**Hand-over after the visit to a speech and music studio group**

The customer records presenters and players who sit close together, and the neighbours spill into every track. They want a studio condenser microphone that is spoken into from the side, at about 30 cm, and favours the person in front. Planned volume is 2,000 a year.

**Sound**
- At 1 kHz, sound from 90 degrees to the side at least 10 dB weaker than from the front.
- Self-noise no more than 15 dB(A).
- The user can switch in a low cut at 50 or 120 Hz and a high cut at 8 or 10 kHz, each independently.
- Desk knocks and footsteps come up the stand. From 40 Hz upward they must be weakened before they reach the sound pick-up.

**Connections**
- Three-pin male XLR to IEC 61076-2-103.
- 48 V phantom power through the usual 6.8 kilohm resistors, 10 mA at most.
- Stands with 5/8 in-27 and 3/8 in-16 threads. The microphone must go on without being spun round.

**Size and handling**
- Connector end to top of head: 205 mm at most. Head no deeper than 105 mm front to back. No wider than 75 mm, mount included.
- No more than 0.8 kg with its mount.
- Tilts at least 90 degrees each way from upright, set by hand without tools, and holds 0.5 N·m once finger-tight.
- Plugging in a cable can push with 50 N along the body.

**Surroundings**
- Indoors, but it travels in unheated vans: -10 to 40 °C. Phones lie on the desk beside it.

**Money**
- Factory cost about €180, with no more than €50,000 for all tooling.

## Design

**1. The brief in numbers**

A microphone at the 0.8 kg limit, balanced 50 mm from its tilt axis, asks 0.8 × 9.81 × 0.05 = 0.39 N·m, which the 0.5 N·m target covers. The pivot therefore goes near mid-height, 90 mm above the connector end. The 50 N plug push runs through the tilt axis and does not tilt the body, but it bends a mount that stands beside it.

**2. Rejecting the neighbours: two capsules, one behind the other**

- A single cardioid capsule hears the side at half strength, or -6 dB. The brief wants -10 dB.
- An interference tube should be about half a wavelength long, 172 mm at 1 kHz. The head may be 105 mm deep.
- Two cardioids facing forward, with the rear signal subtracted, fit. Side sound reaches both together and largely cancels. The estimate is -12 dB.

The capsules stand 32 mm apart and the head is 95 mm deep. At 50 mm apart it would grow to 113 mm. The rear signal fades out toward the treble, where the spacing is no longer short against the wavelength.

**3. A barrel lying across the body**

The head is a horizontal brass frame, 50 mm across and 56 mm long, with a mesh dome at each end and mesh at the sides. It leaves 155 mm of the height limit for neck, body and connector. The mesh is 0.6 mm stainless steel. At the sides, 1.5 mm square holes at 2.3 mm pitch leave (1.5/2.3)² = 43% open. All of it is soldered to brass and earthed, against the phones.

**4. A film that stays tight in the van**

The noise target calls for a large capsule: 32 mm across, with 24 mm of free film. The film is 0.006 mm polyester, 0.03 mm from a drilled backplate. At 40 V the pull is about 7.9 Pa. At 50 N/m of tension the film moves less than 7.9 × 0.012² / (4 × 50) = 5.7 µm, a fifth of the gap. Backplate and clamp ring are brass, which expands much as polyester does, so cold changes the tension little. Sound from behind passes a cloth and eight 2 mm holes in the holder, arrives late and cancels.

**5. Keeping the desk out**

An elastic cradle with 20 mm of room each side of the 42.5 mm cap is 82.5 mm wide, over the limit. The springs go inside: the capsules, about 60 g, hang at their centre of mass on four silicone posts loaded in shear. An estimated sag of 0.8 to 1.35 mm gives 18 to 14 Hz. A brass stirrup between the capsules stops them fore and aft after about 3 mm.

**6. Power and filters**

The circuit is kept to 0.11 W, or 2.3 mA. The two supply resistors in parallel then drop 2.3 mA × 3.4 kΩ = 7.8 V, which leaves 40 V for the capsules. Two three-position toggles choose the cuts. Their levers pass through notches open at the sleeve's top end, so the sleeve slides on past them.

**7. A tilt that does not undo its own screw**

If the knob bore on the arm, tilting could loosen it. A hardened lock plate lies between them, its lip in a slot of the fixed side block. This also gives a second friction face. A finger torque of 0.4 N·m on the M5 thumbscrew clamps with about 0.4 / (0.2 × 0.005) = 400 N. With friction of 0.15 and mean radii of 4.6 and 4.8 mm, the arm holds 0.56 N·m. One face would hold 0.28 N·m and fail.

The arm is 15 × 2.5 mm steel. With the body upright, the plug push acts 28 mm from it at the pivot hole, where 9.7 mm of width remains: 50 × 28.25 / 10.1 = 140 MPa, against a yield of 355 MPa. With the body level, the push twists the arm's foot, 86 mm below: 50 × 86 / 28 = 154 MPa in shear, where about 205 MPa is the yield.

**8. Closing the body without straining it**

If metal met metal at both ends of the sleeve, the force in the chassis would depend on how hard the base ring is turned. Instead the ring tightens against a collar on the connector barrel, and a 1.5 mm O-ring under the cap is squeezed to 1.15 mm. It alone loads sleeve and chassis, with an estimated 55 to 330 N over the tolerances.

The sleeve is brass, 40 mm outside with a 1.5 mm wall. It weighs 181 mm² × 98 mm × 0.0085 g/mm³ = 151 g. Aluminium would save 100 g, but the mass limit allows brass, which turns easily and shares its alloy and paint with the soldered head.

**9. Going onto a stand**

The ribbed socket spins on a stud, so the microphone stays still. A stand thread that reaches the stud's head draws the socket down and locks the pan. A slotted insert reduces 5/8 in to 3/8 in. It goes onto a 3/8 in stand first and the socket then screws over it, because an insert already tight in the socket locks the pan.

**10. Making 2,000 a year**

The tooling limit decides this: moulds and forming tools go only to shapes that turning, milling or flat cutting cannot give cheaply.

- **Frame, neck, cap, sleeve, base ring, barrel, socket:** turned free-cutting brass, milled or drilled where needed. Threads, seats and earthing faces stay bare of paint. The barrel's keyway is broached right through.
- **Chassis:** zinc die casting, with draft and flat feet that locate the drilling jig.
- **Capsule holder:** moulded ABS. **Isolators:** moulded silicone, with tails that pull the buttons through their holes and are then snipped off.
- **Domes:** stainless blanks pressed in one draw. **Side mesh:** punched and rolled, with plain borders for solder.
- **Stirrup, carriers, strap, arm, lock plate:** cut flat and bent, with holes clear of the bends.
- **Backplates and clamp rings:** ground flat, because the gap is only 0.03 mm.
- **Bought:** toggles, transformer, XLR insert, spring pin, grommets, O-ring, wave washer, screws.

**11. Order of assembly**

1. Cement each ring to its stretched film and trim it. Build the capsules.
2. Screw the stirrup to the saddle, draw in the isolators, and add carriers and capsules.
3. Solder the meshes, coat them and add the liners.
4. Set the neck with its hollow pin on the frame, slide the suspension in and drop it over the pin. Screw on the cap, add grommet and O-ring, and close the head with the domes.
5. Fit boards, transformer and connector to the chassis. Screw it into the cap and solder the leads.
6. Slide on the sleeve with its side block and tighten the base ring.
7. Add washers, arm with socket, lock plate and thumbscrew.

**12. Check against the brief**

The changes called for below before release are not yet in the model: it still has the 32 mm capsules, the 95 mm deep head, the silicone posts and a socket without flats, and no amplifier circuit.

- **Side rejection, 10 dB:** to be tested; estimate 12 dB.
- **Self-noise, 15 dB(A):** missed; estimate 18 to 20.5 dB(A), from the capsules' air damping and the amplifier. Before release, larger capsules and a quieter amplifier must win back 3 to 5.5 dB, proved in a test, in a bigger, heavier head that still keeps the mount and all within 0.8 kg. The 105 mm depth lets the head and its films grow by only 10 mm, which quiets the capsules by 20 log (34 / 24) = 3 dB; if that falls short, the buyer must choose between the noise limit and the size limit.
- **Filters:** to be worked out with the circuit, then tested; the model has only the toggles that choose 50 or 120 Hz and 8 or 10 kHz.
- **Stand noise from 40 Hz:** missed sideways, where the posts are stiffer and resonate at up to 50 Hz. Up and down and fore and aft it should be met; to be tested. Before release, mounts that also yield sideways must replace the posts, bring the sideways resonance below 40 / 1.41 = 28 Hz and prove it in a test.
- **XLR:** 15.8 mm bore and standard face; to be tested with plugs.
- **Supply:** to be tested; the circuit, which is not drawn here, is to take 2.3 mA.
- **Stand threads:** met, both sizes, without spinning the microphone. A 5/8 in stand enters only 7 mm, the price of locking on short studs.
- **Size:** met; 183.5 mm high, 95 mm deep, 67 mm wide from knob to head frame, against 205, 105 and 75 mm.
- **Mass:** met; rated at 700 g, which is what the parts add up to; to be weighed.
- **Tilt:** met, 105 degrees each way against 90, by hand.
- **Holding torque:** to be tested; 0.56 N·m worked out.
- **Plug push:** met for the arm's strength, with 154 MPa of shear at worst. With the body level, the push also tries to turn the arm on the stand with 50 N × 26 mm = 1.3 N·m. That is missed: with the knob's finger force the 20 mm socket is tightened to 0.4 × 20 / 15 = 0.53 N·m, clamps with about 0.53 / (0.2 × 0.0159) = 167 N and holds 167 × 0.15 × (5.5 + 5.9) = 285 N·mm, or 0.29 N·m. Before release the socket needs spanner flats, to take about 0.53 × 1.3 / 0.285 = 2.4 N·m, and its hold is to be tested.
- **-10 to 40 °C, and phones nearby:** to be tested.
- **Cost and tooling, €180 and €50,000:** not costed; both sums must be worked out from suppliers' prices before any tool is ordered. Turned brass, flat-cut sheet and few moulds serve them.

Other weak spots I accept:
- The treble falls off, by an estimated 7 dB at 16 kHz.
- Distant sound loses bass.
- The sagged capsules keep less than the drawn 2.1 mm from the rear dome ring.
- Only about 0.5 mm of brass lies between the XLR latch groove and the barrel's thread.
- The capsule leads pass a bare hole in the saddle, centred only by grommets above and below.
- The trimmer that is to match the capsules, not in the model yet, will need the sleeve off.

design.py (build123d, millimetres) builds the pieces and their assembly, and ends with product, the parts list, where each made piece names the folder of its shop programs. Its other words: bodies: what moves as one, the first standing still; joins: how the copies of a body hold; joints: a tree, each at 0 in the pose drawn; after: joints that move first; holds_by: the pair that keeps a setting, or hand, or load; stops: copies that meet at the end of a range; cables: drawn only; order: each copy with the way it comes from, and how far; show: about six seconds of the product at work; stands: false if it is held, hung or bolted down; mounted: what a wall, door or bench holds; comes_out: pulls right out; yearly: how many are made in a year; spec: the ratings, loads, sizes and flows of such a product; tolerances: datums, sizes and fits that matter, by piece. Part 1 of 2:

FILE: design.py
"""Dual-capsule studio condenser microphone with a swivel arm. Its rear faces -y."""

from math import asin, atan2, cos, degrees, hypot, pi, radians, sin, tan

from build123d import *


# Heights above the floor
BARREL_Z = 4.6
BASE_Z = BARREL_Z + 13
SLEEVE_Z = BARREL_Z + 20
PIVOT_Z = BARREL_Z + 90
CAP_Z = BARREL_Z + 117
HEAD_Z = BARREL_Z + 158.5

# Edges and screw holes
EDGE = 0.3
CLEAR = {1.6: 1.8, 2: 2.2, 2.5: 2.7, 3: 3.4, 4: 4.5, 5: 5.5}
SINK_D, SINK_HEAD_D = 4.4, 3.8  # ISO 15065 countersink for an ISO 7046 M2 head

# Head frame and grilles
FRAME_D, FRAME_BORE, FRAME_L = 50, 47, 56
WINDOW_L, WINDOW_R, TOP_STRAP, BOTTOM_STRAP = 37, 4.5, 8, 23
RING_D, RING_BORE, RING_L, RING_SEAT, RING_SCREW = 46.9, 43, 7.5, 3.5, 2
DOME_R, DOME_SKIRT, DOME_FIELD_D, DOME_WIRES, DRAPE_R = 22.5, 0.5, 43.6, 26, 23.5
MESH_T, MESH_PITCH, MESH_HOLE, LEAST_WEB = 0.6, 2.3, 1.7, 0.35
WRAP_L, WRAP_ARC, WRAP_FIELD, WRAP_ROWS, WRAP_COLUMNS, WRAP_HOLE = 40.5, 314, 80, 24, 16, 1.5
LINER_T = 0.3

# Capsules: film, ring and backplate expand alike; the film's gold is reached at its middle, and all else is earthed
CAPSULE_D, ACTIVE_D, CAPSULE_PCD, CAPSULE_SCREWS = 32, 24, 28, 8
BACKPLATE_T, GAP, FILM_T, CLAMP_T = 3, 0.03, 0.006, 1.5
GOLD_D, TENSION = 20, 50  # the electrode stays 2 clear of the ring; N/m, three times what 40 V pulls in
VENT_D, VENT_PITCH, DAMPING_DEPTH = 1, 2.2, 1.5
BUSH_D, BUSH_PRESS, CENTRE_INSERT_D = 5, 0.06, 2.6
HOLDER_T, DELAY_ROOM, DELAY_WEB, DELAY_PCD, DELAY_HOLES, DELAY_D = 2.5, 0.3, 1.5, 13, 8, 2
CLOTH_D, CLOTH_T = 20, 0.1  # 700 rayl: with the air behind the film it delays rear sound by 65 microseconds
TAG_W, TAG_H, TAG_T = 3.6, 3, 0.3
PEG_D, PEG_L = 2, 1.5

# Suspension: the capsules' 60 g hang at their centre of mass on four posts in shear, at 17 Hz
SADDLE_W, SADDLE_L, SADDLE_T = 17, 18, 5
ISOLATOR_D, ISOLATOR_L, ISOLATOR_WAIST, ISOLATOR_HEAD, ISOLATOR_PITCH = 4, 7.5, 2.5, (3.6, 2), 10  # 25 Shore A
ISOLATOR_CONE, ISOLATOR_TAIL = 1.2, (2.2, 8)  # each button is drawn through its hole by a tail, cone first
CARRIER_W, CARRIER_WAIST, CARRIER_END, CARRIER_T, CARRIER_R, TAB_IN = 16, 8, 4, 1, 1, 10.5
STIRRUP_X, STIRRUP_TOP, STIRRUP_WINDOW, STIRRUP_WINDOW_Z, STIRRUP_SCREW = 9.5, 16.5, 12, 8.5, 4
REAR_CAPSULE, CAPSULE_SPACING = -20, 32

# Neck, cap, sleeve and base
NECK_D, FLANGE_D, FLANGE_T, ROUND = 19, 27, 4.5, 1
PILOT_D, PILOT_BORE, PILOT_L, WIRE_HOLE, NECK_SCREWS = 5, 4, 14, 5.2, 12  # a hollow pin lines up cap, neck, frame and saddle
GROMMET, GROMMET_FLANGE = (4.2, 3, 1.7), (6, 1)
CAP_D, CAP_H, CAP_SCREW_Z = 42.5, 8.5, 4.5
CAP_BORE, CAP_DEPTH, CAP_SEAT, CAP_SEAT_D = 36.2, 6.5, 1.2, 40.2  # a shallow seat leaves metal under the cap screws
ORING_D, ORING_CORD, ORING_GAP = 37, 1.5, 1.15  # with the base ring tight on the barrel's collar, it alone loads sleeve and chassis
STACK_FACE, STACK_FOOT, STACK_HOLE = 0.03, 0.1, 0.1  # limits of the faces and holes that set its squeeze
CAP_SCREW_ANGLES = (0, 120, 240)
BODY_D, BODY_BORE = 40, 37
NOTCH_W, NOTCH_DROP = 5.2, 3.5
BASE_ROUND = 1.5
SPIGOT_D, SPIGOT_BORE, SPIGOT_H, BASE_FLOOR = 36.7, 33, 2, 6

# Connector: the face of a three-pin male XLR, IEC 61076-2-103
BARREL_D, BARREL_PITCH, NOSE_D, NOSE_L = 20, 1, 19, 2
BARREL_L, BARREL_FLANGE_D, BARREL_FLANGE_T, BARREL_SCREWS = 30, 32, 3, 26
BARREL_COLLAR_D, BARREL_RELIEF_D, BARREL_RELIEF_W = 21, 18.6, 2
XLR_BORE, XLR_DEPTH, XLR_L, XLR_SCREW_Z = 15.8, 16, 12, 24
XLR_PIN_D, XLR_PIN_L, XLR_CUP_L, XLR_PINS = 2.4, 9.5, 4, [(0, -4.05), (0, 4.05), (-3.7, 0)]  # pin 3 lies opposite the key
LATCH_D, LATCH_Z, LATCH_W, KEY_W, KEY_TO = 17.8, 4, 3, 2.2, 8.6  # the latch's groove is deeper than the keyway

# Switches
SWITCH_ANGLE, SWITCH_DROP, LEVER_D, LEVER_L, THROW = 50, 1.8, 2.2, 7, 15
SWITCH_R, SWITCH_BOX, SWITCH_BACK, PIN_PITCH, PIN_HOLE = 16, (7, 4.6, 5.5), 3.75, 2.54, 0.9

# Chassis, boards and transformer; heights count from the chassis' feet
CHASSIS_Z = BARREL_Z + BARREL_L
CHASSIS_H = CAP_Z + CAP_DEPTH - CHASSIS_Z
CHASSIS_D, CHASSIS_BORE, CHASSIS_RING, DRAFT = 36, 26, 4.4, 1
RAIL_OUT, RAIL_IN, RAIL_DEPTH, WEB_T = 16, 13.5, 5, 2
LUG_IN, LUG_H, FOOT_IN, FOOT_H = 8.5, 5, 10.5, 7.9
KEY_OUT, KEY_H, KEY_PLAY = 19.5, 1, 0.4
BOARD_T, BOARD_SCREWS, TAP_DEPTH = 1.6, 21, 5
LEDGE_Z = CAP_Z - SWITCH_DROP - SWITCH_BOX[1] / 2 - BOARD_T - CHASSIS_Z
AMP_W, AMP_L, AMP_Z, AMP_SCREWS = 28, 50, 52, 40
SWITCH_BOARD_D, SWITCH_BOARD_W, SWITCH_BOARD_FRONT = 35, 26.4, 3.5
CAN, CAN_PLAY, BAR_H = (15, 12, 18), 0.4, 2
CAN_Z = FOOT_H + CAN_PLAY + CAN[2] / 2
PAD_L, PAD_T, PAD_GAP = 12, 3, 2  # the strap squeezes the foam by a third
STRAP_T, STRAP_R, STRAP_W, STRAP_L, STRAP_SCREWS = 0.5, 0.5, 8, 29, 23
CAPSULE_PADS = [(x, 22) for x in (-3.6, 0, 3.6)]
FILTER_PADS = [(11.5, y) for y in (13, 9.4, 5.8)]
TRANSFORMER_PADS = [(x, -21.8) for x in (5.4, 1.8, -1.8, -5.4)]
XLR_PADS = [(-11.5, y) for y in (-6.8, -10.4, -14)]
SWITCH_PADS = [(x, 1) for x in (-3.6, 0, 3.6)]

# Swivel
BLOCK_X, BLOCK_W, BLOCK_TOP, BLOCK_BOTTOM = 25, 15, 10, 8.5
BLOCK_SCREWS, BLOCK_BORE, SLOT_PLAY, NUT_PLATE = 11, (4.2, 2.4), 0.3, (5, 18, 2)
RED_WASHER, BLACK_WASHER, PIVOT_HOLE = (13, 2), (14, 1.5), 5.3
ARM_W, ARM_T, ARM_R, ARM_CRANK_AT, ARM_CRANK, ARM_L, SOCKET_X, SWING = 15, 2.5, 2, 27.5, 8, 87.5, 1, 35
PLATE_T, PLATE_SHOULDER, LIP_L, CORNER = 1, 7, 11, 1
LIP_W, LIP_ROOT = 9, 0.4
PLATE_R = 1.5  # the least bend radius of a steel that hardens
KNOB_D, KNOB_L, KNOB_HEAD, KNOB_EDGE = 15, 10, 4, 0.6
COLLAR_D, WAIST_D, COVE_R = 9, 7.5, 2.5
SHANK_D, SHANK_PITCH, SHANK_L, SHANK_THREAD = 5, 0.8, 12, 8
KNOB_RIBS, SOCKET_RIBS = (0.3, 48), (0.3, 64)

# Stand socket: 5/8 in-27 UNS, reduced by the insert to 3/8 in-16 UNC
STAND_D, STAND_PITCH, SMALL_STAND_D, SMALL_STAND_PITCH = 15.875, 25.4 / 27, 9.525, 25.4 / 16
BOSS_D, BOSS_L = 15, 7
SOCKET_D, SOCKET_L, SOCKET_TOP_EDGE, SOCKET_MOUTH_EDGE = 20, 13.5, 1.5, 1
SOCKET_FLOOR, SOCKET_DEPTH, RELIEF_D, RELIEF_W = 2.5, 7, 16.2, 2.5  # a stand's thread of 7 or more reaches the stud and locks the pan
WAVE_T, WAVE_GAP = 0.5, 0.9  # DIN 137 form A; form B, 0.8 thick, fits too
JOURNAL_D, JOURNAL_PLAY, BOSS_SEAT, STUD_HEAD_D, STUD_SLOT = 8, 0.1, 4, 14, (1.5, 1.5)
INSERT_PROUD, INSERT_NOSE_D, INSERT_NOSE_L, INSERT_SLOT, INSERT_TURN = 1.5, 14.5, 1, (2, 1.5), 15

# Sizes that follow from the others
SLEEVE_L = CAP_Z + CAP_SEAT - SLEEVE_Z
BASE_H = SLEEVE_Z - BASE_Z
NECK_Z = CAP_Z + CAP_H
NECK_H = HEAD_Z - NECK_Z - FRAME_D / 2
RING_Y = FRAME_L / 2 - RING_L
SADDLE_Z = HEAD_Z - FRAME_BORE / 2 + SADDLE_T
CARRIER_X = STIRRUP_X + ISOLATOR_L
KEY_Z = CAP_Z + CAP_SEAT - KEY_H / 2 - CHASSIS_Z
COLLAR_Z = BASE_Z + BASE_FLOOR - BARREL_Z
BARREL_THREAD = COLLAR_Z - BARREL_RELIEF_W
INSERT_L = SOCKET_DEPTH + INSERT_PROUD
STUD_HEAD_T = SOCKET_L - SOCKET_FLOOR - SOCKET_DEPTH
STUD_L = STUD_HEAD_T + SOCKET_FLOOR + WAVE_GAP + BOSS_SEAT
ARM_X = BLOCK_X + RED_WASHER[1]
PLATE_X = ARM_X + ARM_T + BLACK_WASHER[1]
ARM_STOP = 180 - degrees(atan2(LIP_W / 2, BLOCK_TOP - PLATE_T) + asin(ARM_W / 2 / hypot(LIP_W / 2, BLOCK_TOP - PLATE_T)))


def circle_of(count, d, start=0):
    return [(d / 2 * cos(a := radians(start + 360 * k / count)), d / 2 * sin(a)) for k in range(count)]


def grid_of(w, l):
    return [(x, y) for x in (-w / 2, w / 2) for y in (-l / 2, l / 2)]


def radial(d, z, angle):
    """On a cylinder of diameter d, looking outward, so many degrees round from -y."""
    return Rot(0, 0, angle) * Pos(0, -d / 2, z) * Rot(90, 0, 0)


# Hole patterns
CAPSULE_HOLES = circle_of(CAPSULE_SCREWS, CAPSULE_PCD)
BETWEEN_HOLES = circle_of(CAPSULE_SCREWS, CAPSULE_PCD, 180 / CAPSULE_SCREWS)
PEGS, HOLDER_SCREWS = BETWEEN_HOLES[1::4], [BETWEEN_HOLES[k] for k in (0, 3, 4, 7)]
VENTS = [(i, j) for j in range(-5, 6) for i in range(-5, 6) if BUSH_D / 2 + VENT_D < hypot(i, j) * VENT_PITCH < ACTIVE_D / 2 - VENT_D / 2]
THROUGH_HOLES = [(i * VENT_PITCH, j * VENT_PITCH) for i, j in VENTS if (i + j) % 2 == 0]
BLIND_HOLES = [(i * VENT_PITCH, j * VENT_PITCH) for i, j in VENTS if (i + j) % 2]
NECK_HOLES = [(0, -NECK_SCREWS / 2), (0, NECK_SCREWS / 2)]
STIRRUP_HOLES = [(s * STIRRUP_SCREW, s * STIRRUP_SCREW) for s in (-1, 1)]
ISOLATOR_YS = (-ISOLATOR_PITCH / 2, ISOLATOR_PITCH / 2)
BLOCK_HOLES = [radial(0, s * BLOCK_SCREWS / 2, -90) for s in (-1, 1)]
FRAME_SCREWS = [radial(FRAME_D, end * (RING_Y + RING_SCREW), side) for end in (1, -1) for side in (90, -90)]
CHASSIS_HOLES = {  # place, thread, depth
    "cap": [(radial(CHASSIS_D, CAP_Z + CAP_SCREW_Z - CHASSIS_Z, a), 2, 6) for a in CAP_SCREW_ANGLES],
    "ledge": [(Pos(s * BOARD_SCREWS / 2, 0, LEDGE_Z), 2, TAP_DEPTH) for s in (-1, 1)],
    "amp": [(Pos(x, 0, 0) * radial(RAIL_DEPTH, AMP_Z + z, 180), 2, RAIL_DEPTH) for x, z in grid_of(BOARD_SCREWS, AMP_SCREWS)],
    "strap": [(Pos(s * STRAP_SCREWS / 2, 0, 0) * radial(RAIL_DEPTH, CAN_Z, 0), 2, RAIL_DEPTH) for s in (-1, 1)],
    "foot": [(Pos(s * BARREL_SCREWS / 2, 0, 0) * Rot(180, 0, 0), 2.5, TAP_DEPTH + 1) for s in (-1, 1)],
}

# Middle lines of the bent pieces
ARM_LINE = [(-ARM_T / 2, 0), (-ARM_T / 2, -ARM_CRANK_AT), (-ARM_T / 2 - ARM_CRANK, -ARM_CRANK_AT - ARM_CRANK),
            (-ARM_T / 2 - ARM_CRANK, ARM_T / 2 - ARM_L), (SOCKET_X, ARM_T / 2 - ARM_L)]
PLATE_LINE = [(-PLATE_T / 2, -BLOCK_BOTTOM), (-PLATE_T / 2, BLOCK_TOP - PLATE_T / 2), (LIP_L - PLATE_T, BLOCK_TOP - PLATE_T / 2)]
CARRIER_ENDS = (REAR_CAPSULE - CARRIER_T / 2, REAR_CAPSULE + CAPSULE_SPACING - CARRIER_T / 2)
CARRIER_LINE = [(TAB_IN, CARRIER_ENDS[0]), *[(CARRIER_X + CARRIER_T / 2, y) for y in CARRIER_ENDS], (TAB_IN, CARRIER_ENDS[1])]
STIRRUP_HALF = [(STIRRUP_X - CARRIER_T / 2, z) for z in (HEAD_Z - SADDLE_Z + STIRRUP_TOP, CARRIER_T / 2)]
STIRRUP_LINE = [(-x, z) for x, z in STIRRUP_HALF] + STIRRUP_HALF[::-1]
TAG_LINE = [(0, TAG_T / 2), (TAG_W / 2 + 1.5 * TAG_T, TAG_T / 2), (TAG_W / 2 + 1.5 * TAG_T, TAG_H)]
STRAP_SIDE, STRAP_RISE = (CAN[0] + STRAP_T) / 2 + CAN_PLAY, CAN[1] + PAD_GAP - (RAIL_DEPTH - WEB_T) / 2
STRAP_HALF = [(STRAP_L / 2, STRAP_T / 2), (STRAP_SIDE, STRAP_T / 2), (STRAP_SIDE, STRAP_RISE + STRAP_T / 2)]
STRAP_LINE = [(-x, z) for x, z in STRAP_HALF] + STRAP_HALF[::-1]


def disc(d, z0, z1, mode=Mode.ADD):
    with Locations((0, 0, (z0 + z1) / 2)):
        Cylinder(d / 2, z1 - z0, mode=mode)


def bore(d, z0, z1):
    disc(d, z0, z1, Mode.SUBTRACT)


def holes(places, d):
    with Locations(places):
        Hole(d / 2)


def rim(part, d, z):
    return part.edges().filter_by(GeomType.CIRCLE).filter_by(lambda e: abs(e.radius - d / 2) + abs(e.center().Z - z) < 1e-4)


def serration(module, count):
    """The grooves between the ribs of a grip."""
    r, half, slope = module * count / 2, pi * module / 4, tan(radians(20))
    flank = [(r + h * module, half + h * module * slope) for h in (-1.25, 1.5)]
    with BuildSketch() as grooves:
        with PolarLocations(0, count, 180 / count):
            Polygon(*[(x, -y) for x, y in flank], *flank[::-1], align=None)
    return grooves.sketch


def bent(line, t, r):
    """The section of a strip of thickness t along its middle line, with inside radius r."""
    with BuildSketch() as section:
        with BuildLine():
            FilletPolyline(line, radius=r + t / 2)
        trace(line_width=t)
    return section.sketch


def shell(r, t):
    """A hemisphere with a short skirt that stands on z = 0."""
    with BuildPart() as p:
        with BuildSketch(Plane.XZ):
            with Locations((0, DOME_SKIRT)):
                Circle(r)
                Circle(r - t, mode=Mode.SUBTRACT)
                Rectangle(r, r, align=Align.MIN, mode=Mode.INTERSECT)
            with Locations((r - t, 0)):
                Rectangle(t, DOME_SKIRT, align=Align.MIN)
        revolve()
    return p.part


def wrap(r, t):
    """A rolled strip about z that is open toward -y."""
    with BuildPart() as p:
        with BuildSketch(Plane.XZ.rotated((0, 0, 90 - WRAP_ARC / 2))):
            with Locations((r - t / 2, 0)):
                Rectangle(t, WRAP_L)
        revolve(revolution_arc=WRAP_ARC)
    return p.part


def dome_openings():
    """The spaces between warp and weft, seen along the dome's axis: the wires bow and crowd toward the rim."""
    def draped(a, b):
        return Vector(a, b) * (DRAPE_R * sin(hypot(a, b) / DRAPE_R) / hypot(a, b))

    reach = (DOME_WIRES + 1) * MESH_PITCH / 2
    with BuildSketch() as wires:
        for a in [(k + 0.5) * MESH_PITCH for k in range(DOME_WIRES // 2)]:
            b = (reach**2 - a**2) ** 0.5
            with BuildLine():
                ThreePointArc(draped(a, -b), draped(a, 0), draped(a, b))
            trace(line_width=max(LEAST_WEB, (MESH_PITCH - MESH_HOLE) * cos(a / DRAPE_R)))
    with BuildSketch() as openings:
        Circle(DOME_FIELD_D / 2)
        for turn in (0, 90, 180, 270):
            add(wires.sketch, rotation=turn, mode=Mode.SUBTRACT)
    return [f for f in openings.faces() if 3 * f.area / f.outer_wire().length > 0.8 * MESH_T]  # slivers stay closed


def make_head_frame():
    with BuildPart() as p:
        disc(FRAME_D, -FRAME_L / 2, FRAME_L / 2)
        chamfer(p.edges().filter_by(GeomType.CIRCLE), EDGE)
        Hole(FRAME_BORE / 2)
        for strap, way in ((TOP_STRAP, -1), (BOTTOM_STRAP, 1)):
            with BuildSketch(Plane.XZ):
                with GridLocations(strap + FRAME_D, 0, 2, 1):
                    RectangleRounded(FRAME_D, WINDOW_L, WINDOW_R)
            extrude(amount=way * FRAME_D, mode=Mode.SUBTRACT)
        with Locations(FRAME_SCREWS):
            CounterSinkHole(CLEAR[2] / 2, SINK_D / 2, 3, 90)
        with BuildSketch(Plane.XZ):
            Circle(WIRE_HOLE / 2)
            with Locations(NECK_HOLES):
                Circle(CLEAR[3] / 2)
        extrude(amount=FRAME_D, mode=Mode.SUBTRACT)
    return p.part


def make_dome_ring():
    with BuildPart() as p:
        disc(RING_D, 0, RING_L)
        chamfer(rim(p, RING_D, 0), EDGE)
        Hole(RING_BORE / 2)
        bore(2 * DOME_R + 0.1, RING_L - RING_SEAT, RING_L)
        holes([radial(0, RING_SCREW, 90)], 2)
    return p.part


def make_dome():
    with BuildPart() as p:
        add(shell(DOME_R, MESH_T))
        extrude(dome_openings(), amount=2 * DOME_R, dir=(0, 0, 1), mode=Mode.SUBTRACT)
    return p.part


def make_dome_liner():
    return shell(DOME_R - MESH_T, LINER_T)


def make_side_mesh():
    r = (RING_D - MESH_T) / 2
    step = degrees(MESH_PITCH / r)
    rows = [180 + side * WRAP_FIELD + (k - (WRAP_ROWS - 1) / 2) * step for side in (-1, 1) for k in range(WRAP_ROWS)]
    with BuildPart() as p:
        add(wrap(RING_D / 2, MESH_T))
        with Locations([radial(2 * r, 0, a) for a in rows]), GridLocations(0, MESH_PITCH, 1, WRAP_COLUMNS):
            Box(WRAP_HOLE, WRAP_HOLE, 2 * MESH_T, mode=Mode.SUBTRACT)
    return p.part


def make_side_liner():
    return wrap(RING_D / 2 - MESH_T, LINER_T)


def make_holder():
    """Closes a capsule's back; sound from behind reaches its shallow room through the cloth and the ring of holes."""
    with BuildPart() as p:
        with BuildSketch(Plane.XY.offset(HOLDER_T)):
            Circle(CAPSULE_D / 2)
        extrude(amount=-HOLDER_T, taper=DRAFT)
        bore(ACTIVE_D, HOLDER_T - DELAY_ROOM, HOLDER_T)
        with BuildSketch():
            Circle(ACTIVE_D / 2)
        extrude(amount=HOLDER_T - DELAY_ROOM - DELAY_WEB, taper=2 * DRAFT, mode=Mode.SUBTRACT)
        fillet(p.edges(Select.LAST).filter_by(GeomType.CIRCLE).sort_by(Axis.Z)[-1], 0.5)
        holes(circle_of(DELAY_HOLES, DELAY_PCD), DELAY_D)
        holes(HOLDER_SCREWS, CLEAR[2])
        with Locations(PEGS):
            disc(PEG_D - 0.1, HOLDER_T, HOLDER_T + PEG_L)
    return p.part


def make_delay_cloth():
    with BuildPart() as p:
        disc(CLOTH_D, 0, CLOTH_T)
    return p.part

def make_backplate():
    with BuildPart() as p:
        disc(CAPSULE_D, 0, BACKPLATE_T)
        Hole(BUSH_D / 2)
        holes(CAPSULE_HOLES, 1.6)
        holes(HOLDER_SCREWS, 2)
        holes(PEGS, PEG_D)
        holes(THROUGH_HOLES, VENT_D)
        with Locations(BLIND_HOLES):
            bore(VENT_D, BACKPLATE_T - DAMPING_DEPTH, BACKPLATE_T)
    return p.part


def capsule_layer(t, opening):
    with BuildPart() as p:
        disc(CAPSULE_D, 0, t)
        holes(CAPSULE_HOLES, CLEAR[1.6])
        Hole(opening / 2)
    return p.part


def make_spacer():
    return capsule_layer(GAP, ACTIVE_D)


def make_diaphragm():
    """Film with a sputtered gold spot, as trimmed once it is stretched and cemented to the clamp ring."""
    return capsule_layer(FILM_T, CLEAR[1.6])

def make_clamp_ring():
    return capsule_layer(CLAMP_T, ACTIVE_D)


def make_centre_bush():
    """Insulates the terminal's brass insert from the backplate; pressed in with the insert already set, then both are lapped level with its face."""
    return washer(BUSH_D + BUSH_PRESS, BACKPLATE_T, CENTRE_INSERT_D)


def make_centre_spacer():
    return washer(BUSH_D, GAP, CLEAR[1.6])


def make_contact_tag():
    with BuildPart() as p:
        with BuildSketch(Plane.XZ):
            add(bent(TAG_LINE, TAG_T, TAG_T))
        extrude(amount=TAG_W / 2, both=True)
        disc(TAG_W, 0, TAG_T)
        Hole(CLEAR[1.6] / 2)
    return p.part


def make_saddle():
    with BuildPart() as p:
        with BuildSketch(Plane.XZ):
            with Locations((0, FRAME_BORE / 2 - SADDLE_T)):
                Circle(FRAME_BORE / 2)
            Rectangle(SADDLE_W, SADDLE_T + 1, align=(Align.CENTER, Align.MAX), mode=Mode.INTERSECT)
        extrude(amount=SADDLE_L / 2, both=True)
        Hole(WIRE_HOLE / 2)
        holes(NECK_HOLES, 3)
        holes(STIRRUP_HOLES, 2)
    return p.part


def make_stirrup():
    """Stands between the capsules; its edges meet their rims after 3 mm, and stop them in a fall."""
    with BuildPart() as p:
        with BuildSketch(Plane.XZ):
            add(bent(STIRRUP_LINE, CARRIER_T, CARRIER_R))
        extrude(amount=SADDLE_L / 2, both=True)
        fillet(p.edges().filter_by(Axis.X).group_by(Axis.Z)[-1], CORNER)
        Hole(PILOT_BORE / 2)
        holes(STIRRUP_HOLES, CLEAR[2])
        with BuildSketch(Plane.YZ.shift_origin((0, 0, HEAD_Z - SADDLE_Z))):
            with GridLocations(ISOLATOR_PITCH, 0, 2, 1):
                Circle(ISOLATOR_WAIST / 2)
            with GridLocations(0, 2 * STIRRUP_WINDOW_Z, 1, 2):
                Circle(STIRRUP_WINDOW / 2)
        extrude(amount=STIRRUP_X, both=True, mode=Mode.SUBTRACT)
    return p.part


def make_isolator(tails=False):
    """A post with a button at each end; its pull tails are snipped off once it is fitted."""
    (head_d, head_h), (tail_d, tail_l), neck = ISOLATOR_HEAD, ISOLATOR_TAIL, ISOLATOR_L / 2 + CARRIER_T
    with BuildPart() as p:
        disc(head_d, neck, neck + head_h - ISOLATOR_CONE)
        with Locations((0, 0, neck + head_h - ISOLATOR_CONE / 2)):
            Cone(head_d / 2, tail_d / 2, ISOLATOR_CONE)
        if tails:
            disc(tail_d, neck + head_h, neck + head_h + tail_l)
        mirror(about=Plane.XY)
        disc(ISOLATOR_WAIST, -neck, neck)
        disc(ISOLATOR_D, -ISOLATOR_L / 2, ISOLATOR_L / 2)
    return p.part


def make_carrier():
    """One of the two rails that join the capsules, level with their axis."""
    with BuildPart() as p:
        with BuildSketch():
            add(bent(CARRIER_LINE, CARRIER_T, CARRIER_R))
        extrude(amount=CARRIER_W / 2, both=True)
        fillet(p.edges().filter_by(Axis.Y).group_by(Axis.X)[0], CORNER)
        with BuildSketch(Plane.YZ):
            with Locations((sum(CARRIER_ENDS) / 2, 0)), GridLocations(0, CARRIER_W + CARRIER_WAIST, 1, 2):
                RectangleRounded(CAPSULE_SPACING - 2 * CARRIER_END, CARRIER_W, CORNER)
            with GridLocations(ISOLATOR_PITCH, 0, 2, 1):
                Circle(ISOLATOR_WAIST / 2)
        extrude(amount=CAPSULE_D, mode=Mode.SUBTRACT)
        holes([Pos(x, 0, 0) * radial(0, z, 0) for x, z in HOLDER_SCREWS if x > 0], CLEAR[2])
    return p.part


def make_neck():
    with BuildPart() as p:
        disc(FLANGE_D, 0, FLANGE_T)
        fillet(rim(p, FLANGE_D, FLANGE_T), ROUND)
        disc(NECK_D, FLANGE_T, NECK_H + 3)
        holes([radial(0, NECK_H + FRAME_D / 2, 0)], FRAME_D)
        Hole(PILOT_D / 2)
        holes(NECK_HOLES, CLEAR[3])
    return p.part


def make_cap():
    with BuildPart() as p:
        disc(CAP_D, 0, CAP_H)
        fillet(rim(p, CAP_D, CAP_H), ROUND)
        chamfer(rim(p, CAP_D, 0), EDGE)
        bore(CAP_SEAT_D, 0, CAP_SEAT + ORING_GAP)
        bore(CAP_BORE, 0, CAP_DEPTH)
        Hole(WIRE_HOLE / 2)
        holes(NECK_HOLES, CLEAR[3])
        with Locations([radial(CAP_D, CAP_SCREW_Z, a) for a in CAP_SCREW_ANGLES]):
            CounterSinkHole(CLEAR[2] / 2, SINK_D / 2, 4, 90)
    return p.part


def make_chassis(tapped=True):
    over_can = 2 * CAN_Z - FOOT_H
    lugs = [(FOOT_IN, -1, FOOT_H), (0, FOOT_H - BAR_H, FOOT_H), (LUG_IN, CAN_Z - LUG_H / 2, CAN_Z + LUG_H / 2), (0, over_can, over_can + BAR_H),
            (LUG_IN, over_can, AMP_Z - (AMP_SCREWS - LUG_H) / 2), (LUG_IN, AMP_Z + (AMP_SCREWS - LUG_H) / 2, LEDGE_Z)]
    with BuildPart() as p:
        disc(CHASSIS_D, CHASSIS_H - CHASSIS_RING, CHASSIS_H)
        with BuildSketch(Plane.XZ):
            with Locations((0, CHASSIS_H)):
                Rectangle(2 * CHASSIS_D, 2 * CHASSIS_RING)
        extrude(amount=CHASSIS_D, both=True, taper=DRAFT, mode=Mode.INTERSECT)
        with BuildSketch(Plane.XY.offset(CHASSIS_H)):
            Circle(CHASSIS_BORE / 2)
        extrude(amount=-CHASSIS_RING, taper=2 * DRAFT, mode=Mode.SUBTRACT)
        with BuildSketch(Plane.XZ) as rails:
            for x, z0, z1 in [(RAIL_IN, -1, CHASSIS_H - 1), *lugs]:
                with Locations((x, z0)):
                    Rectangle(RAIL_OUT - x, z1 - z0, align=Align.MIN)
            fillet(rails.vertices().filter_by_position(Axis.X, RAIL_IN, RAIL_IN + 0.1).filter_by_position(Axis.Y, 1, LEDGE_Z - 1), CORNER)
            mirror(about=Plane.YZ)
        extrude(amount=RAIL_DEPTH / 2, both=True, taper=DRAFT)
        split(bisect_by=Plane.XY)  # flat feet seat the barrel and the drill jig; they shrink away from the die and need no draft
        with BuildSketch(Plane.XZ):  # key for the sleeve
            with Locations((KEY_OUT, KEY_Z)):
                Rectangle(KEY_OUT - RAIL_OUT + 1, KEY_H, align=(Align.MAX, Align.CENTER))
        extrude(amount=(NOTCH_W - KEY_PLAY) / 2, both=True, taper=DRAFT)
        with BuildSketch(Plane.XZ):  # web under the transformer
            with Locations((0, CAN_Z)):
                Rectangle(RAIL_IN + RAIL_OUT, CAN[2] + BAR_H)
        extrude(amount=WEB_T / 2, both=True, taper=DRAFT)
        for place, d, depth in sum(CHASSIS_HOLES.values(), []) if tapped else []:
            with Locations(place):
                bore(d, -depth, 0.5)
    return p.part


def make_sleeve():
    with BuildPart() as p:
        disc(BODY_D, 0, SLEEVE_L)
        chamfer(p.edges().filter_by(GeomType.CIRCLE), EDGE)
        Hole(BODY_BORE / 2)
        for angle, drop in ((-SWITCH_ANGLE, NOTCH_DROP), (SWITCH_ANGLE, NOTCH_DROP), (90, 0)):
            with Locations(radial(BODY_D, SLEEVE_L, angle)):
                Box(NOTCH_W, 2 * (CAP_SEAT + drop), 6, mode=Mode.SUBTRACT)
        with BuildSketch(Plane(radial(0, PIVOT_Z - SLEEVE_Z, -90))):
            Circle(CLEAR[5] / 2)
            with GridLocations(0, BLOCK_SCREWS, 1, 2):
                Circle(CLEAR[2] / 2)
        extrude(amount=BODY_D, mode=Mode.SUBTRACT)
    return p.part


def make_base_ring():
    with BuildPart() as p:
        disc(BODY_D, 0, BASE_H)
        fillet(rim(p, BODY_D, 0), BASE_ROUND)
        chamfer(rim(p, BODY_D, BASE_H), EDGE)
        disc(SPIGOT_D, BASE_H, BASE_H + SPIGOT_H)
        chamfer(rim(p, SPIGOT_D, BASE_H + SPIGOT_H), EDGE)
        bore(SPIGOT_BORE, BASE_FLOOR, BASE_H + SPIGOT_H)
        Hole(BARREL_D / 2)
    return p.part


def make_barrel():
    with BuildPart() as p:
        disc(BARREL_D, NOSE_L, BARREL_THREAD)
        chamfer(rim(p, BARREL_D, NOSE_L), (BARREL_D - NOSE_D) / 2)
        disc(NOSE_D, 0, NOSE_L)
        chamfer(rim(p, NOSE_D, 0), EDGE)
        disc(BARREL_RELIEF_D, BARREL_THREAD, COLLAR_Z)
        disc(BARREL_COLLAR_D, COLLAR_Z, BARREL_L)
        disc(BARREL_FLANGE_D, BARREL_L - BARREL_FLANGE_T, BARREL_L)
        Hole(XLR_BORE / 2)
        chamfer(rim(p, XLR_BORE, 0), EDGE)
        bore(LATCH_D, LATCH_Z, LATCH_Z + LATCH_W)
        Box(KEY_TO, KEY_W, BARREL_L, align=(Align.MIN, Align.CENTER, Align.MIN), mode=Mode.SUBTRACT)
        holes(circle_of(2, BARREL_SCREWS, 90), CLEAR[2.5])
        with Locations(radial(BARREL_COLLAR_D, XLR_SCREW_Z, 90)):
            CounterSinkHole(CLEAR[2] / 2, SINK_D / 2, 4, 90)
    return p.part


def make_amplifier_board():
    with BuildPart() as p:
        with BuildSketch():
            RectangleRounded(AMP_W, AMP_L, CORNER)
        extrude(amount=BOARD_T)
        holes(grid_of(BOARD_SCREWS, AMP_SCREWS), CLEAR[2])
    return p.part


def switch_pins(angle):
    return [(radial(2 * (SWITCH_R - SWITCH_BACK), 0, angle) * Pos(k * PIN_PITCH, 0, 0)).position for k in (-1, 0, 1)]


def make_switch_board(pins=True):
    with BuildPart() as p:
        with BuildSketch():
            Circle(SWITCH_BOARD_D / 2)
            split(bisect_by=Plane.XZ.offset(SWITCH_BOARD_FRONT))
            RectangleRounded(SWITCH_BOARD_W, 2 * SWITCH_BOARD_FRONT, CORNER)
            Rectangle(SWITCH_BOARD_W, SWITCH_BOARD_FRONT, align=(Align.CENTER, Align.MAX))
        extrude(amount=BOARD_T)
        holes(circle_of(2, BOARD_SCREWS), CLEAR[2])
        if pins:
            holes(switch_pins(-SWITCH_ANGLE) + switch_pins(SWITCH_ANGLE), PIN_HOLE)
    return p.part


def make_strap():
    with BuildPart() as p:
        with BuildSketch(Plane.XZ):
            add(bent(STRAP_LINE, STRAP_T, STRAP_R))
        extrude(amount=STRAP_W / 2, both=True)
        holes(circle_of(2, STRAP_SCREWS), CLEAR[2])
    return p.part


def make_pad():
    with BuildPart() as p:
        with BuildSketch():
            RectangleRounded(PAD_L, STRAP_W, CORNER)
        extrude(amount=PAD_T)
    return p.part


def make_block():
    with BuildPart() as p:
        with BuildSketch(Plane.XY.offset(-BLOCK_BOTTOM)):
            Rectangle(BLOCK_X, BLOCK_W, align=(Align.MIN, Align.CENTER))
            with Locations((BLOCK_X, 0)):
                Circle(BODY_D / 2, mode=Mode.SUBTRACT)
        extrude(amount=BLOCK_BOTTOM + BLOCK_TOP)
        with Locations((0, 0, BLOCK_TOP)):
            Box(BLOCK_X, LIP_W + SLOT_PLAY, 2 * (PLATE_T + SLOT_PLAY), mode=Mode.SUBTRACT)
        holes([radial(0, 0, 90)], SHANK_D)
        with Locations(BLOCK_HOLES):
            CounterBoreHole(CLEAR[2] / 2, BLOCK_BORE[0] / 2, BLOCK_BORE[1], BLOCK_X)
    return p.part


def make_nut_plate():
    with BuildPart() as p:
        with BuildSketch():
            RectangleRounded(*NUT_PLATE[:2], CORNER)
        extrude(amount=NUT_PLATE[2])
        holes(circle_of(2, BLOCK_SCREWS, 90), 2)
    return p.part


def washer(d, t, hole):
    with BuildPart() as p:
        disc(d, 0, t)
        Hole(hole / 2)
    return p.part


def make_red_washer():
    return washer(*RED_WASHER, PIVOT_HOLE)


def make_black_washer():
    return washer(*BLACK_WASHER, PIVOT_HOLE)


def make_arm():
    with BuildPart() as p:
        with BuildSketch(Plane.XZ):
            add(bent(ARM_LINE, ARM_T, ARM_R))
        extrude(amount=ARM_W / 2, both=True)
        for end, hole in ((radial(0, 0, -90), PIVOT_HOLE), (Pos(SOCKET_X, 0, -ARM_L) * Rot(0, 0, -90), CLEAR[4])):
            with BuildSketch(Plane(end)):
                Circle(ARM_W / 2)
                split(bisect_by=Plane.ZX)
            extrude(amount=ARM_T)
            with Locations(end):
                bore(hole, 0, ARM_T)
    return p.part


def make_lock_plate():
    with BuildPart() as p:
        with BuildSketch(Plane.YZ) as face:
            with Locations((0, (PLATE_SHOULDER - BLOCK_BOTTOM) / 2)):
                RectangleRounded(BLOCK_W, PLATE_SHOULDER + BLOCK_BOTTOM, CORNER)
            Rectangle(LIP_W, 2 * (BLOCK_TOP - PLATE_T - PLATE_R))
            fillet(face.vertices().group_by(Axis.Y)[-2].sort_by(Axis.X)[1:3], LIP_ROOT)
        extrude(amount=-PLATE_T)
        with BuildSketch(Plane.XZ):
            add(bent(PLATE_LINE, PLATE_T, PLATE_R))
        extrude(amount=LIP_W / 2, both=True)
        holes([radial(0, 0, 90)], PIVOT_HOLE)
    return p.part


def make_thumbscrew():
    under_head = KNOB_L - KNOB_HEAD
    with BuildPart() as p:
        disc(COLLAR_D, 0, under_head)
        disc(WAIST_D + 2 * COVE_R, under_head - COVE_R, under_head)
        with Locations((0, 0, under_head - COVE_R)):
            Torus(WAIST_D / 2 + COVE_R, COVE_R, mode=Mode.SUBTRACT)
        disc(KNOB_D, under_head, KNOB_L)
        chamfer(rim(p, KNOB_D, under_head) + rim(p, KNOB_D, KNOB_L), KNOB_EDGE)
        extrude(serration(*KNOB_RIBS), amount=KNOB_L, mode=Mode.SUBTRACT)
        disc(SHANK_D, -SHANK_L, 0)
        chamfer(rim(p, SHANK_D, -SHANK_L), KNOB_EDGE)
    return p.part


def make_boss():
    with BuildPart() as p:
        disc(BOSS_D, 0, BOSS_L)
        chamfer(p.edges().filter_by(GeomType.CIRCLE), EDGE)
        Hole(CLEAR[4] / 2)
        bore(JOURNAL_D, 0, BOSS_SEAT)
    return p.part


def make_stud():
    with BuildPart() as p:
        disc(STUD_HEAD_D, 0, STUD_HEAD_T)
        disc(JOURNAL_D - JOURNAL_PLAY, STUD_HEAD_T, STUD_L)
        chamfer(rim(p, JOURNAL_D - JOURNAL_PLAY, STUD_L), EDGE)
        Hole(4 / 2)
        Box(SOCKET_D, STUD_SLOT[0], 2 * STUD_SLOT[1], mode=Mode.SUBTRACT)  # a screwdriver holds it against the foot screw
    return p.part


def make_socket():
    with BuildPart() as p:
        disc(SOCKET_D, 0, SOCKET_L)
        chamfer(rim(p, SOCKET_D, SOCKET_L), SOCKET_TOP_EDGE)
        chamfer(rim(p, SOCKET_D, 0), SOCKET_MOUTH_EDGE)
        extrude(serration(*SOCKET_RIBS), amount=SOCKET_L, mode=Mode.SUBTRACT)
        bore(STAND_D, 0, SOCKET_L - SOCKET_FLOOR)
        chamfer(rim(p, STAND_D, 0), (RELIEF_D - STAND_D) / 2)
        bore(RELIEF_D, SOCKET_L - SOCKET_FLOOR - RELIEF_W, SOCKET_L - SOCKET_FLOOR)
        Hole(JOURNAL_D / 2)
    return p.part


def make_thread_insert():
    with BuildPart() as p:
        disc(STAND_D, INSERT_NOSE_L, INSERT_L)
        chamfer(p.edges().filter_by(GeomType.CIRCLE), (STAND_D - INSERT_NOSE_D) / 2)
        disc(INSERT_NOSE_D, 0, INSERT_NOSE_L)
        Hole(SMALL_STAND_D / 2)
        Box(SOCKET_D, INSERT_SLOT[0], 2 * INSERT_SLOT[1], mode=Mode.SUBTRACT)
    return p.part


# Bought parts

SCREW_HEADS = {("pan", 1.6): (3.2, 1.3), ("pan", 2): (4, 1.6), ("cap", 2): (3.8, 2), ("cap", 2.5): (4.5, 2.5), ("cap", 3): (5.5, 3), ("button", 4): (7.6, 2.2)}


def make_screw(kind, d, length):
    head_d, head_h = SCREW_HEADS[kind, d]
    with BuildPart() as p:
        disc(head_d, 0, head_h)
        fillet(rim(p, head_d, head_h), head_h * {"cap": 0.1, "pan": 0.55, "button": 0.85}[kind])
        disc(d, -length, 0)
    return p.part


def make_countersunk_screw(length):
    with BuildPart() as p:
        Cone(1, SINK_D / 2, SINK_D / 2 - 1, align=(Align.CENTER, Align.CENTER, Align.MAX))
        disc(SINK_HEAD_D, -length, 0, Mode.INTERSECT)
        disc(2, -length, 0)
        for turn in (45, -45):
            Box(2.1, 0.6, 1.8, rotation=(0, 0, turn), mode=Mode.SUBTRACT)
    return p.part

def make_centre_insert():
    with BuildPart() as p:
        disc(CENTRE_INSERT_D, -BACKPLATE_T, 0)
        Hole(1.6 / 2)
    return p.part


def make_grommet():
    with BuildPart() as p:
        disc(GROMMET[0], 0, GROMMET[1])
        disc(GROMMET_FLANGE[0], -GROMMET_FLANGE[1], 0)
        Hole(GROMMET[2] / 2)
    return p.part


def make_switch():
    with BuildPart() as p:
        with Locations((0, 0, -SWITCH_BACK)):
            Box(*SWITCH_BOX)
            with GridLocations(PIN_PITCH, 0, 3, 1), Locations(Rot(90, 0, 0)):
                disc(0.6, 0, SWITCH_BOX[1] / 2 + BOARD_T + 1)
        disc(4, -1, 1.5)
        Sphere(1.25, mode=Mode.SUBTRACT)
        with Locations((0, 0, 0.75)):
            Cone(0.8, 1.3, 1.5, mode=Mode.SUBTRACT)
    return p.part


def make_lever():
    with BuildPart() as p:
        Sphere(1.2)
        Cone(0.75, LEVER_D / 2, LEVER_L, align=(Align.CENTER, Align.CENTER, Align.MIN))
        with Locations((0, 0, LEVER_L)):
            Sphere(LEVER_D / 2)
    return p.part

CAN_PINS = [(-x, 0) for x, _ in TRANSFORMER_PADS]


def make_transformer():
    with BuildPart() as p:
        Box(*CAN)
        fillet(p.edges().filter_by(Axis.Z), CORNER)
        with Locations(CAN_PINS):
            disc(0.8, 0, CAN[2] / 2 + 3)
    return p.part


def make_xlr_tag():
    with BuildPart() as p:
        with Locations((XLR_BORE / 2 - 3, 0, XLR_SCREW_Z - XLR_DEPTH - 2)):
            Box(3, 4, XLR_L + XLR_DEPTH - XLR_SCREW_Z + 4, align=(Align.MIN, Align.CENTER, Align.MIN))
        disc(XLR_BORE, 0, 2 * XLR_L, Mode.INTERSECT)
        holes([radial(0, XLR_SCREW_Z - XLR_DEPTH, 90)], 2)
    return p.part


def make_xlr_insert():
    with BuildPart() as p:
        disc(XLR_BORE - 0.1, 0, XLR_L)
        Box(KEY_TO - 0.1, KEY_W - 0.2, XLR_L, align=(Align.MIN, Align.CENTER, Align.MIN))
        with Locations(XLR_PINS):
            add(make_xlr_pin(), mode=Mode.SUBTRACT)
        with Locations((XLR_BORE / 2 - 3, 0, XLR_SCREW_Z - XLR_DEPTH - 2)):
            Box(4, 4, XLR_L, align=(Align.MIN, Align.CENTER, Align.MIN), mode=Mode.SUBTRACT)
    return p.part


def make_xlr_pin():
    with BuildPart() as p:
        disc(XLR_PIN_D, -XLR_PIN_L, XLR_L + XLR_CUP_L)
        fillet(rim(p, XLR_PIN_D, -XLR_PIN_L), 1)
        disc(XLR_PIN_D + 1, XLR_L / 3, XLR_L / 2)
    return p.part


# Places
FORWARD = Location(Plane((0, 0, 0), x_dir=(-1, 0, 0), z_dir=(0, 1, 0)))
HEAD = Pos(0, 0, HEAD_Z) * FORWARD
FRONT, REAR = HEAD * Pos(0, 0, RING_Y), HEAD * Rot(0, 180, 0) * Pos(0, 0, RING_Y)
IN_RING = Pos(0, 0, RING_L - RING_SEAT)
CAPSULES = [HEAD * Pos(0, 0, y) for y in (REAR_CAPSULE + CAPSULE_SPACING, REAR_CAPSULE)]
FILM_Z = HOLDER_T + BACKPLATE_T + GAP
TAGS = [c * Pos(0, 0, FILM_Z + FILM_T) * Rot(0, 0, -90) for c in CAPSULES]
CHASSIS = Pos(0, 0, CHASSIS_Z)
BARREL = Pos(0, 0, BARREL_Z) * Rot(0, 0, 90)
XLR = BARREL * Pos(0, 0, XLR_DEPTH)
AMP = CHASSIS * Pos(0, RAIL_DEPTH / 2, AMP_Z) * FORWARD
SWITCH_BOARD = CHASSIS * Pos(0, 0, LEDGE_Z)
SWITCHES = [radial(2 * SWITCH_R, CAP_Z - SWITCH_DROP, a) for a in (-SWITCH_ANGLE, SWITCH_ANGLE)]
TRANSFORMER = CHASSIS * Pos(0, -(WEB_T + CAN[1]) / 2, CAN_Z)
STRAP = CHASSIS * radial(RAIL_DEPTH, CAN_Z, 0)
ARM = Pos(-ARM_X, 0, PIVOT_Z) * Rot(-SWING, 0, 0)
FOOT = ARM * Pos(SOCKET_X, 0, -ARM_L)
SOCKET = FOOT * Pos(0, 0, -BOSS_L - WAVE_GAP - SOCKET_L)
BLOCK = Pos(-BLOCK_X, 0, PIVOT_Z)
NUT_PLATE_X = (BODY_BORE**2 - NUT_PLATE[0] ** 2) ** 0.5 / 2 - NUT_PLATE[2]


def on_pivot(x):
    return radial(2 * x, PIVOT_Z, -90)


if __name__ == "__main__":
    dome, dome_ring, dome_liner = make_dome(), make_dome_ring(), make_dome_liner()
    holder, backplate, spacer, diaphragm, clamp_ring = make_holder(), make_backplate(), make_spacer(), make_diaphragm(), make_clamp_ring()
    delay_cloth, contact_tag, centre_bush, centre_spacer = make_delay_cloth(), make_contact_tag(), make_centre_bush(), make_centre_spacer()
    carrier, isolator, switch, lever, xlr_pin = make_carrier(), make_isolator(), make_switch(), make_lever(), make_xlr_pin()
    grommet, centre_insert, centre_screw = make_grommet(), make_centre_insert(), make_screw("pan", 1.6, 3)
    capsule_screw, holder_screw, board_screw = make_screw("pan", 1.6, 4), make_screw("cap", 2, 6), make_screw("pan", 2, 5)
    neck_screw, barrel_screw, block_screw = make_screw("cap", 3, 16), make_screw("cap", 2.5, 8), make_screw("cap", 2, 6)
    short_screw, long_screw = make_countersunk_screw(4), make_countersunk_screw(8)
    assembly = Compound(children=[
        HEAD * make_head_frame(),  # Head frame-1
        HEAD * make_side_mesh(),  # Side mesh-1
        HEAD * make_side_liner(),  # Side liner-1
        FRONT * dome_ring,  # Front ring-1
        FRONT * IN_RING * dome,  # Front dome-1
        REAR * dome_ring,  # Rear ring-1
        REAR * IN_RING * dome,  # Rear dome-1
        *[end * IN_RING * dome_liner for end in (FRONT, REAR)],  # Dome liner
        *[HEAD * place * short_screw for place in FRAME_SCREWS],  # Ring screw
        *[c * holder for c in CAPSULES],  # Capsule holder
        *[c * Pos(0, 0, HOLDER_T - DELAY_ROOM - DELAY_WEB - CLOTH_T) * delay_cloth for c in CAPSULES],  # Delay cloth
        *[c * Pos(0, 0, HOLDER_T) * backplate for c in CAPSULES],  # Backplate
        *[c * Pos(0, 0, HOLDER_T) * centre_bush for c in CAPSULES],  # Centre bush
        *[c * Pos(0, 0, FILM_Z - GAP) * centre_insert for c in CAPSULES],  # Centre insert
        *[c * Pos(0, 0, FILM_Z - GAP) * centre_spacer for c in CAPSULES],  # Centre spacer
        *[c * Pos(0, 0, FILM_Z - GAP) * spacer for c in CAPSULES],  # Spacer
        *[c * Pos(0, 0, FILM_Z) * diaphragm for c in CAPSULES],  # Diaphragm
        *[place * contact_tag for place in TAGS],  # Contact tag
        *[place * Pos(0, 0, TAG_T) * centre_screw for place in TAGS],  # Centre screw
        *[c * Pos(0, 0, FILM_Z + FILM_T) * clamp_ring for c in CAPSULES],  # Clamp ring
        *[c * Pos(x, y, FILM_Z + FILM_T + CLAMP_T) * capsule_screw for c in CAPSULES for x, y in CAPSULE_HOLES],  # Capsule screw
        *[c * Pos(x, y, -CARRIER_T) * Rot(180, 0, 0) * holder_screw for c in CAPSULES for x, y in HOLDER_SCREWS],  # Holder screw
        *[Pos(0, 0, HEAD_Z) * Rot(0, turn, 0) * carrier for turn in (180, 0)],  # Carrier
        *[Pos(x, y, HEAD_Z) * Rot(0, 90, 0) * isolator for x, y in grid_of(STIRRUP_X + CARRIER_X, ISOLATOR_PITCH)],  # Isolator
        Pos(0, 0, SADDLE_Z) * make_stirrup(),  # Stirrup-1
        *[Pos(x, y, SADDLE_Z + CARRIER_T) * board_screw for x, y in STIRRUP_HOLES],  # Stirrup screw
        Pos(0, 0, SADDLE_Z) * make_saddle(),  # Saddle-1
        Pos(0, 0, NECK_Z) * make_neck(),  # Neck-1
        Pos(0, 0, CAP_Z + CAP_DEPTH) * washer(PILOT_D, PILOT_L, PILOT_BORE),  # Pilot pin-1
        *[place * grommet for place in (Pos(0, 0, CAP_Z + CAP_DEPTH), Pos(0, 0, SADDLE_Z + CARRIER_T) * Rot(180, 0, 0))],  # Grommet
        Pos(0, 0, CAP_Z) * make_cap(),  # Cap-1
        Pos(0, 0, CAP_Z + CAP_SEAT + ORING_GAP / 2) * Torus((ORING_D + ORING_CORD) / 2, ORING_CORD / 2),  # O-ring-1
        *[Pos(x, y, CAP_Z + CAP_DEPTH) * Rot(180, 0, 0) * neck_screw for x, y in NECK_HOLES],  # Neck screw
        *[radial(CAP_D, CAP_Z + CAP_SCREW_Z, a) * long_screw for a in CAP_SCREW_ANGLES],  # Cap screw
        CHASSIS * make_chassis(),  # Chassis-1
        AMP * make_amplifier_board(),  # Amplifier board-1
        SWITCH_BOARD * make_switch_board(),  # Switch board-1
        *[CHASSIS * place * Pos(0, 0, BOARD_T) * board_screw for place, *_ in CHASSIS_HOLES["amp"] + CHASSIS_HOLES["ledge"]],  # Board screw
        *[place * switch for place in SWITCHES],  # Switch
        SWITCHES[0] * Rot(0, -THROW, 0) * lever,  # Switch lever-1
        SWITCHES[1] * lever,  # Switch lever-2
        TRANSFORMER * make_transformer(),  # Transformer-1
        STRAP * make_strap(),  # Strap-1
        STRAP * Pos(0, 0, STRAP_RISE - PAD_T) * make_pad(),  # Transformer pad-1
        *[CHASSIS * place * Pos(0, 0, STRAP_T) * board_screw for place, *_ in CHASSIS_HOLES["strap"]],  # Strap screw
        BARREL * make_barrel(),  # Connector barrel-1
        *[CHASSIS * place * Pos(0, 0, BARREL_FLANGE_T) * barrel_screw for place, *_ in CHASSIS_HOLES["foot"]],  # Barrel screw
        XLR * make_xlr_insert(),  # XLR insert-1
        XLR * make_xlr_tag(),  # XLR earth tag-1
        *[XLR * Pos(x, y) * xlr_pin for x, y in XLR_PINS],  # XLR pin
        BARREL * radial(BARREL_COLLAR_D, XLR_SCREW_Z, 90) * make_countersunk_screw(5),  # Earth screw-1
        Pos(0, 0, SLEEVE_Z) * make_sleeve(),  # Sleeve-1
        Pos(0, 0, BASE_Z) * make_base_ring(),  # Base ring-1
        BLOCK * make_block(),  # Side block-1
        on_pivot(NUT_PLATE_X) * make_nut_plate(),  # Nut plate-1
        *[BLOCK * place * Pos(0, 0, -BLOCK_BORE[1]) * block_screw for place in BLOCK_HOLES],  # Block screw
        on_pivot(BLOCK_X) * make_red_washer(),  # Red washer-1
        ARM * make_arm(),  # Arm-1
        on_pivot(ARM_X + ARM_T) * make_black_washer(),  # Black washer-1
        Pos(-PLATE_X, 0, PIVOT_Z) * make_lock_plate(),  # Lock plate-1
        on_pivot(PLATE_X + PLATE_T) * make_thumbscrew(),  # Thumbscrew-1
        FOOT * Pos(0, 0, ARM_T) * make_screw("button", 4, 12),  # Foot screw-1
        FOOT * Pos(0, 0, -BOSS_L) * make_boss(),  # Socket boss-1
        FOOT * Pos(0, 0, -BOSS_L - WAVE_GAP) * washer(16, WAVE_T, 8.4),  # Wave washer-1
        FOOT * Pos(0, 0, BOSS_SEAT - BOSS_L - STUD_L) * make_stud(),  # Socket stud-1
        SOCKET * make_socket(),  # Stand socket-1
        SOCKET * Pos(0, 0, -INSERT_PROUD) * Rot(0, 0, INSERT_TURN) * make_thread_insert(),  # Thread insert-1
    ])


def made(folder, material, finish, **more):
    return {"folder": folder, "material": material, "finish": finish, **more}


def thread(male, d, pitch, start, end):
    return {"male": male, "d": d, "pitch": pitch, "from": list(start), "to": list(end)}


def countersunk(length):
    return {"bought": f"countersunk cross-recess screw ISO 7046 M2x{length}", "material": "steel", "finish": "blackened steel",
            "threads": [thread(True, 2, 0.4, (0, 0, 1 - SINK_D / 2), (0, 0, -length))]}


def faces_within(band, *points):
    return [{"at": point, "place": band} for point in points]


def named(piece, *numbers):
    return [f"{piece}-{n}" for n in numbers]


def put(copies, way=None, travel=20):
    return {"put": [copies] if isinstance(copies, str) else copies, **({"from": list(way), "travel": travel} if way else {})}


def at(place, *point):
    return list((place * Pos(*point)).position)


def outward(place, sign=1):
    return list(Plane(place).z_dir * sign)


def wire(colour, *stops):
    return {"d": 0.8, "finish": f"{colour} plastic", "through": [["microphone", list(point), list(way)] for point, way in stops]}


UP, DOWN, AHEAD, BACK, LEFT, RIGHT = (0, 0, 1), (0, 0, -1), (0, 1, 0), (0, -1, 0), (-1, 0, 0), (1, 0, 0)
BRASS, MESH, BLACK = "brass C360", "stainless steel 304", "black paint"
TOGGLE = "ultraminiature toggle switch, single pole on-off-on, right-angle pins, 0.4 VA 28 V"
XLR_UNIT = "XLR 3-pin male insert with earth tag"

WIRES = []
LEAD_ENDS = [  # slack loops to the front tag, to a carrier, which earths both capsules, and to the rear tag
    [(at(HEAD, 0, -17.5, 10), AHEAD), (at(TAGS[0], 17.5, 0, 2), AHEAD), (at(TAGS[0], 10, 0, 6), UP), (at(TAGS[0], TAG_LINE[2][0], 0, TAG_H), BACK)],
    [((-STIRRUP_X, 0, HEAD_Z - STIRRUP_WINDOW_Z), LEFT), ((-CARRIER_X - CARRIER_T / 2, 0, HEAD_Z - CARRIER_WAIST / 2), UP)],
    [(at(HEAD, 0, -5, -3), UP), (at(TAGS[1], TAG_LINE[2][0], 0, TAG_H), BACK)]]
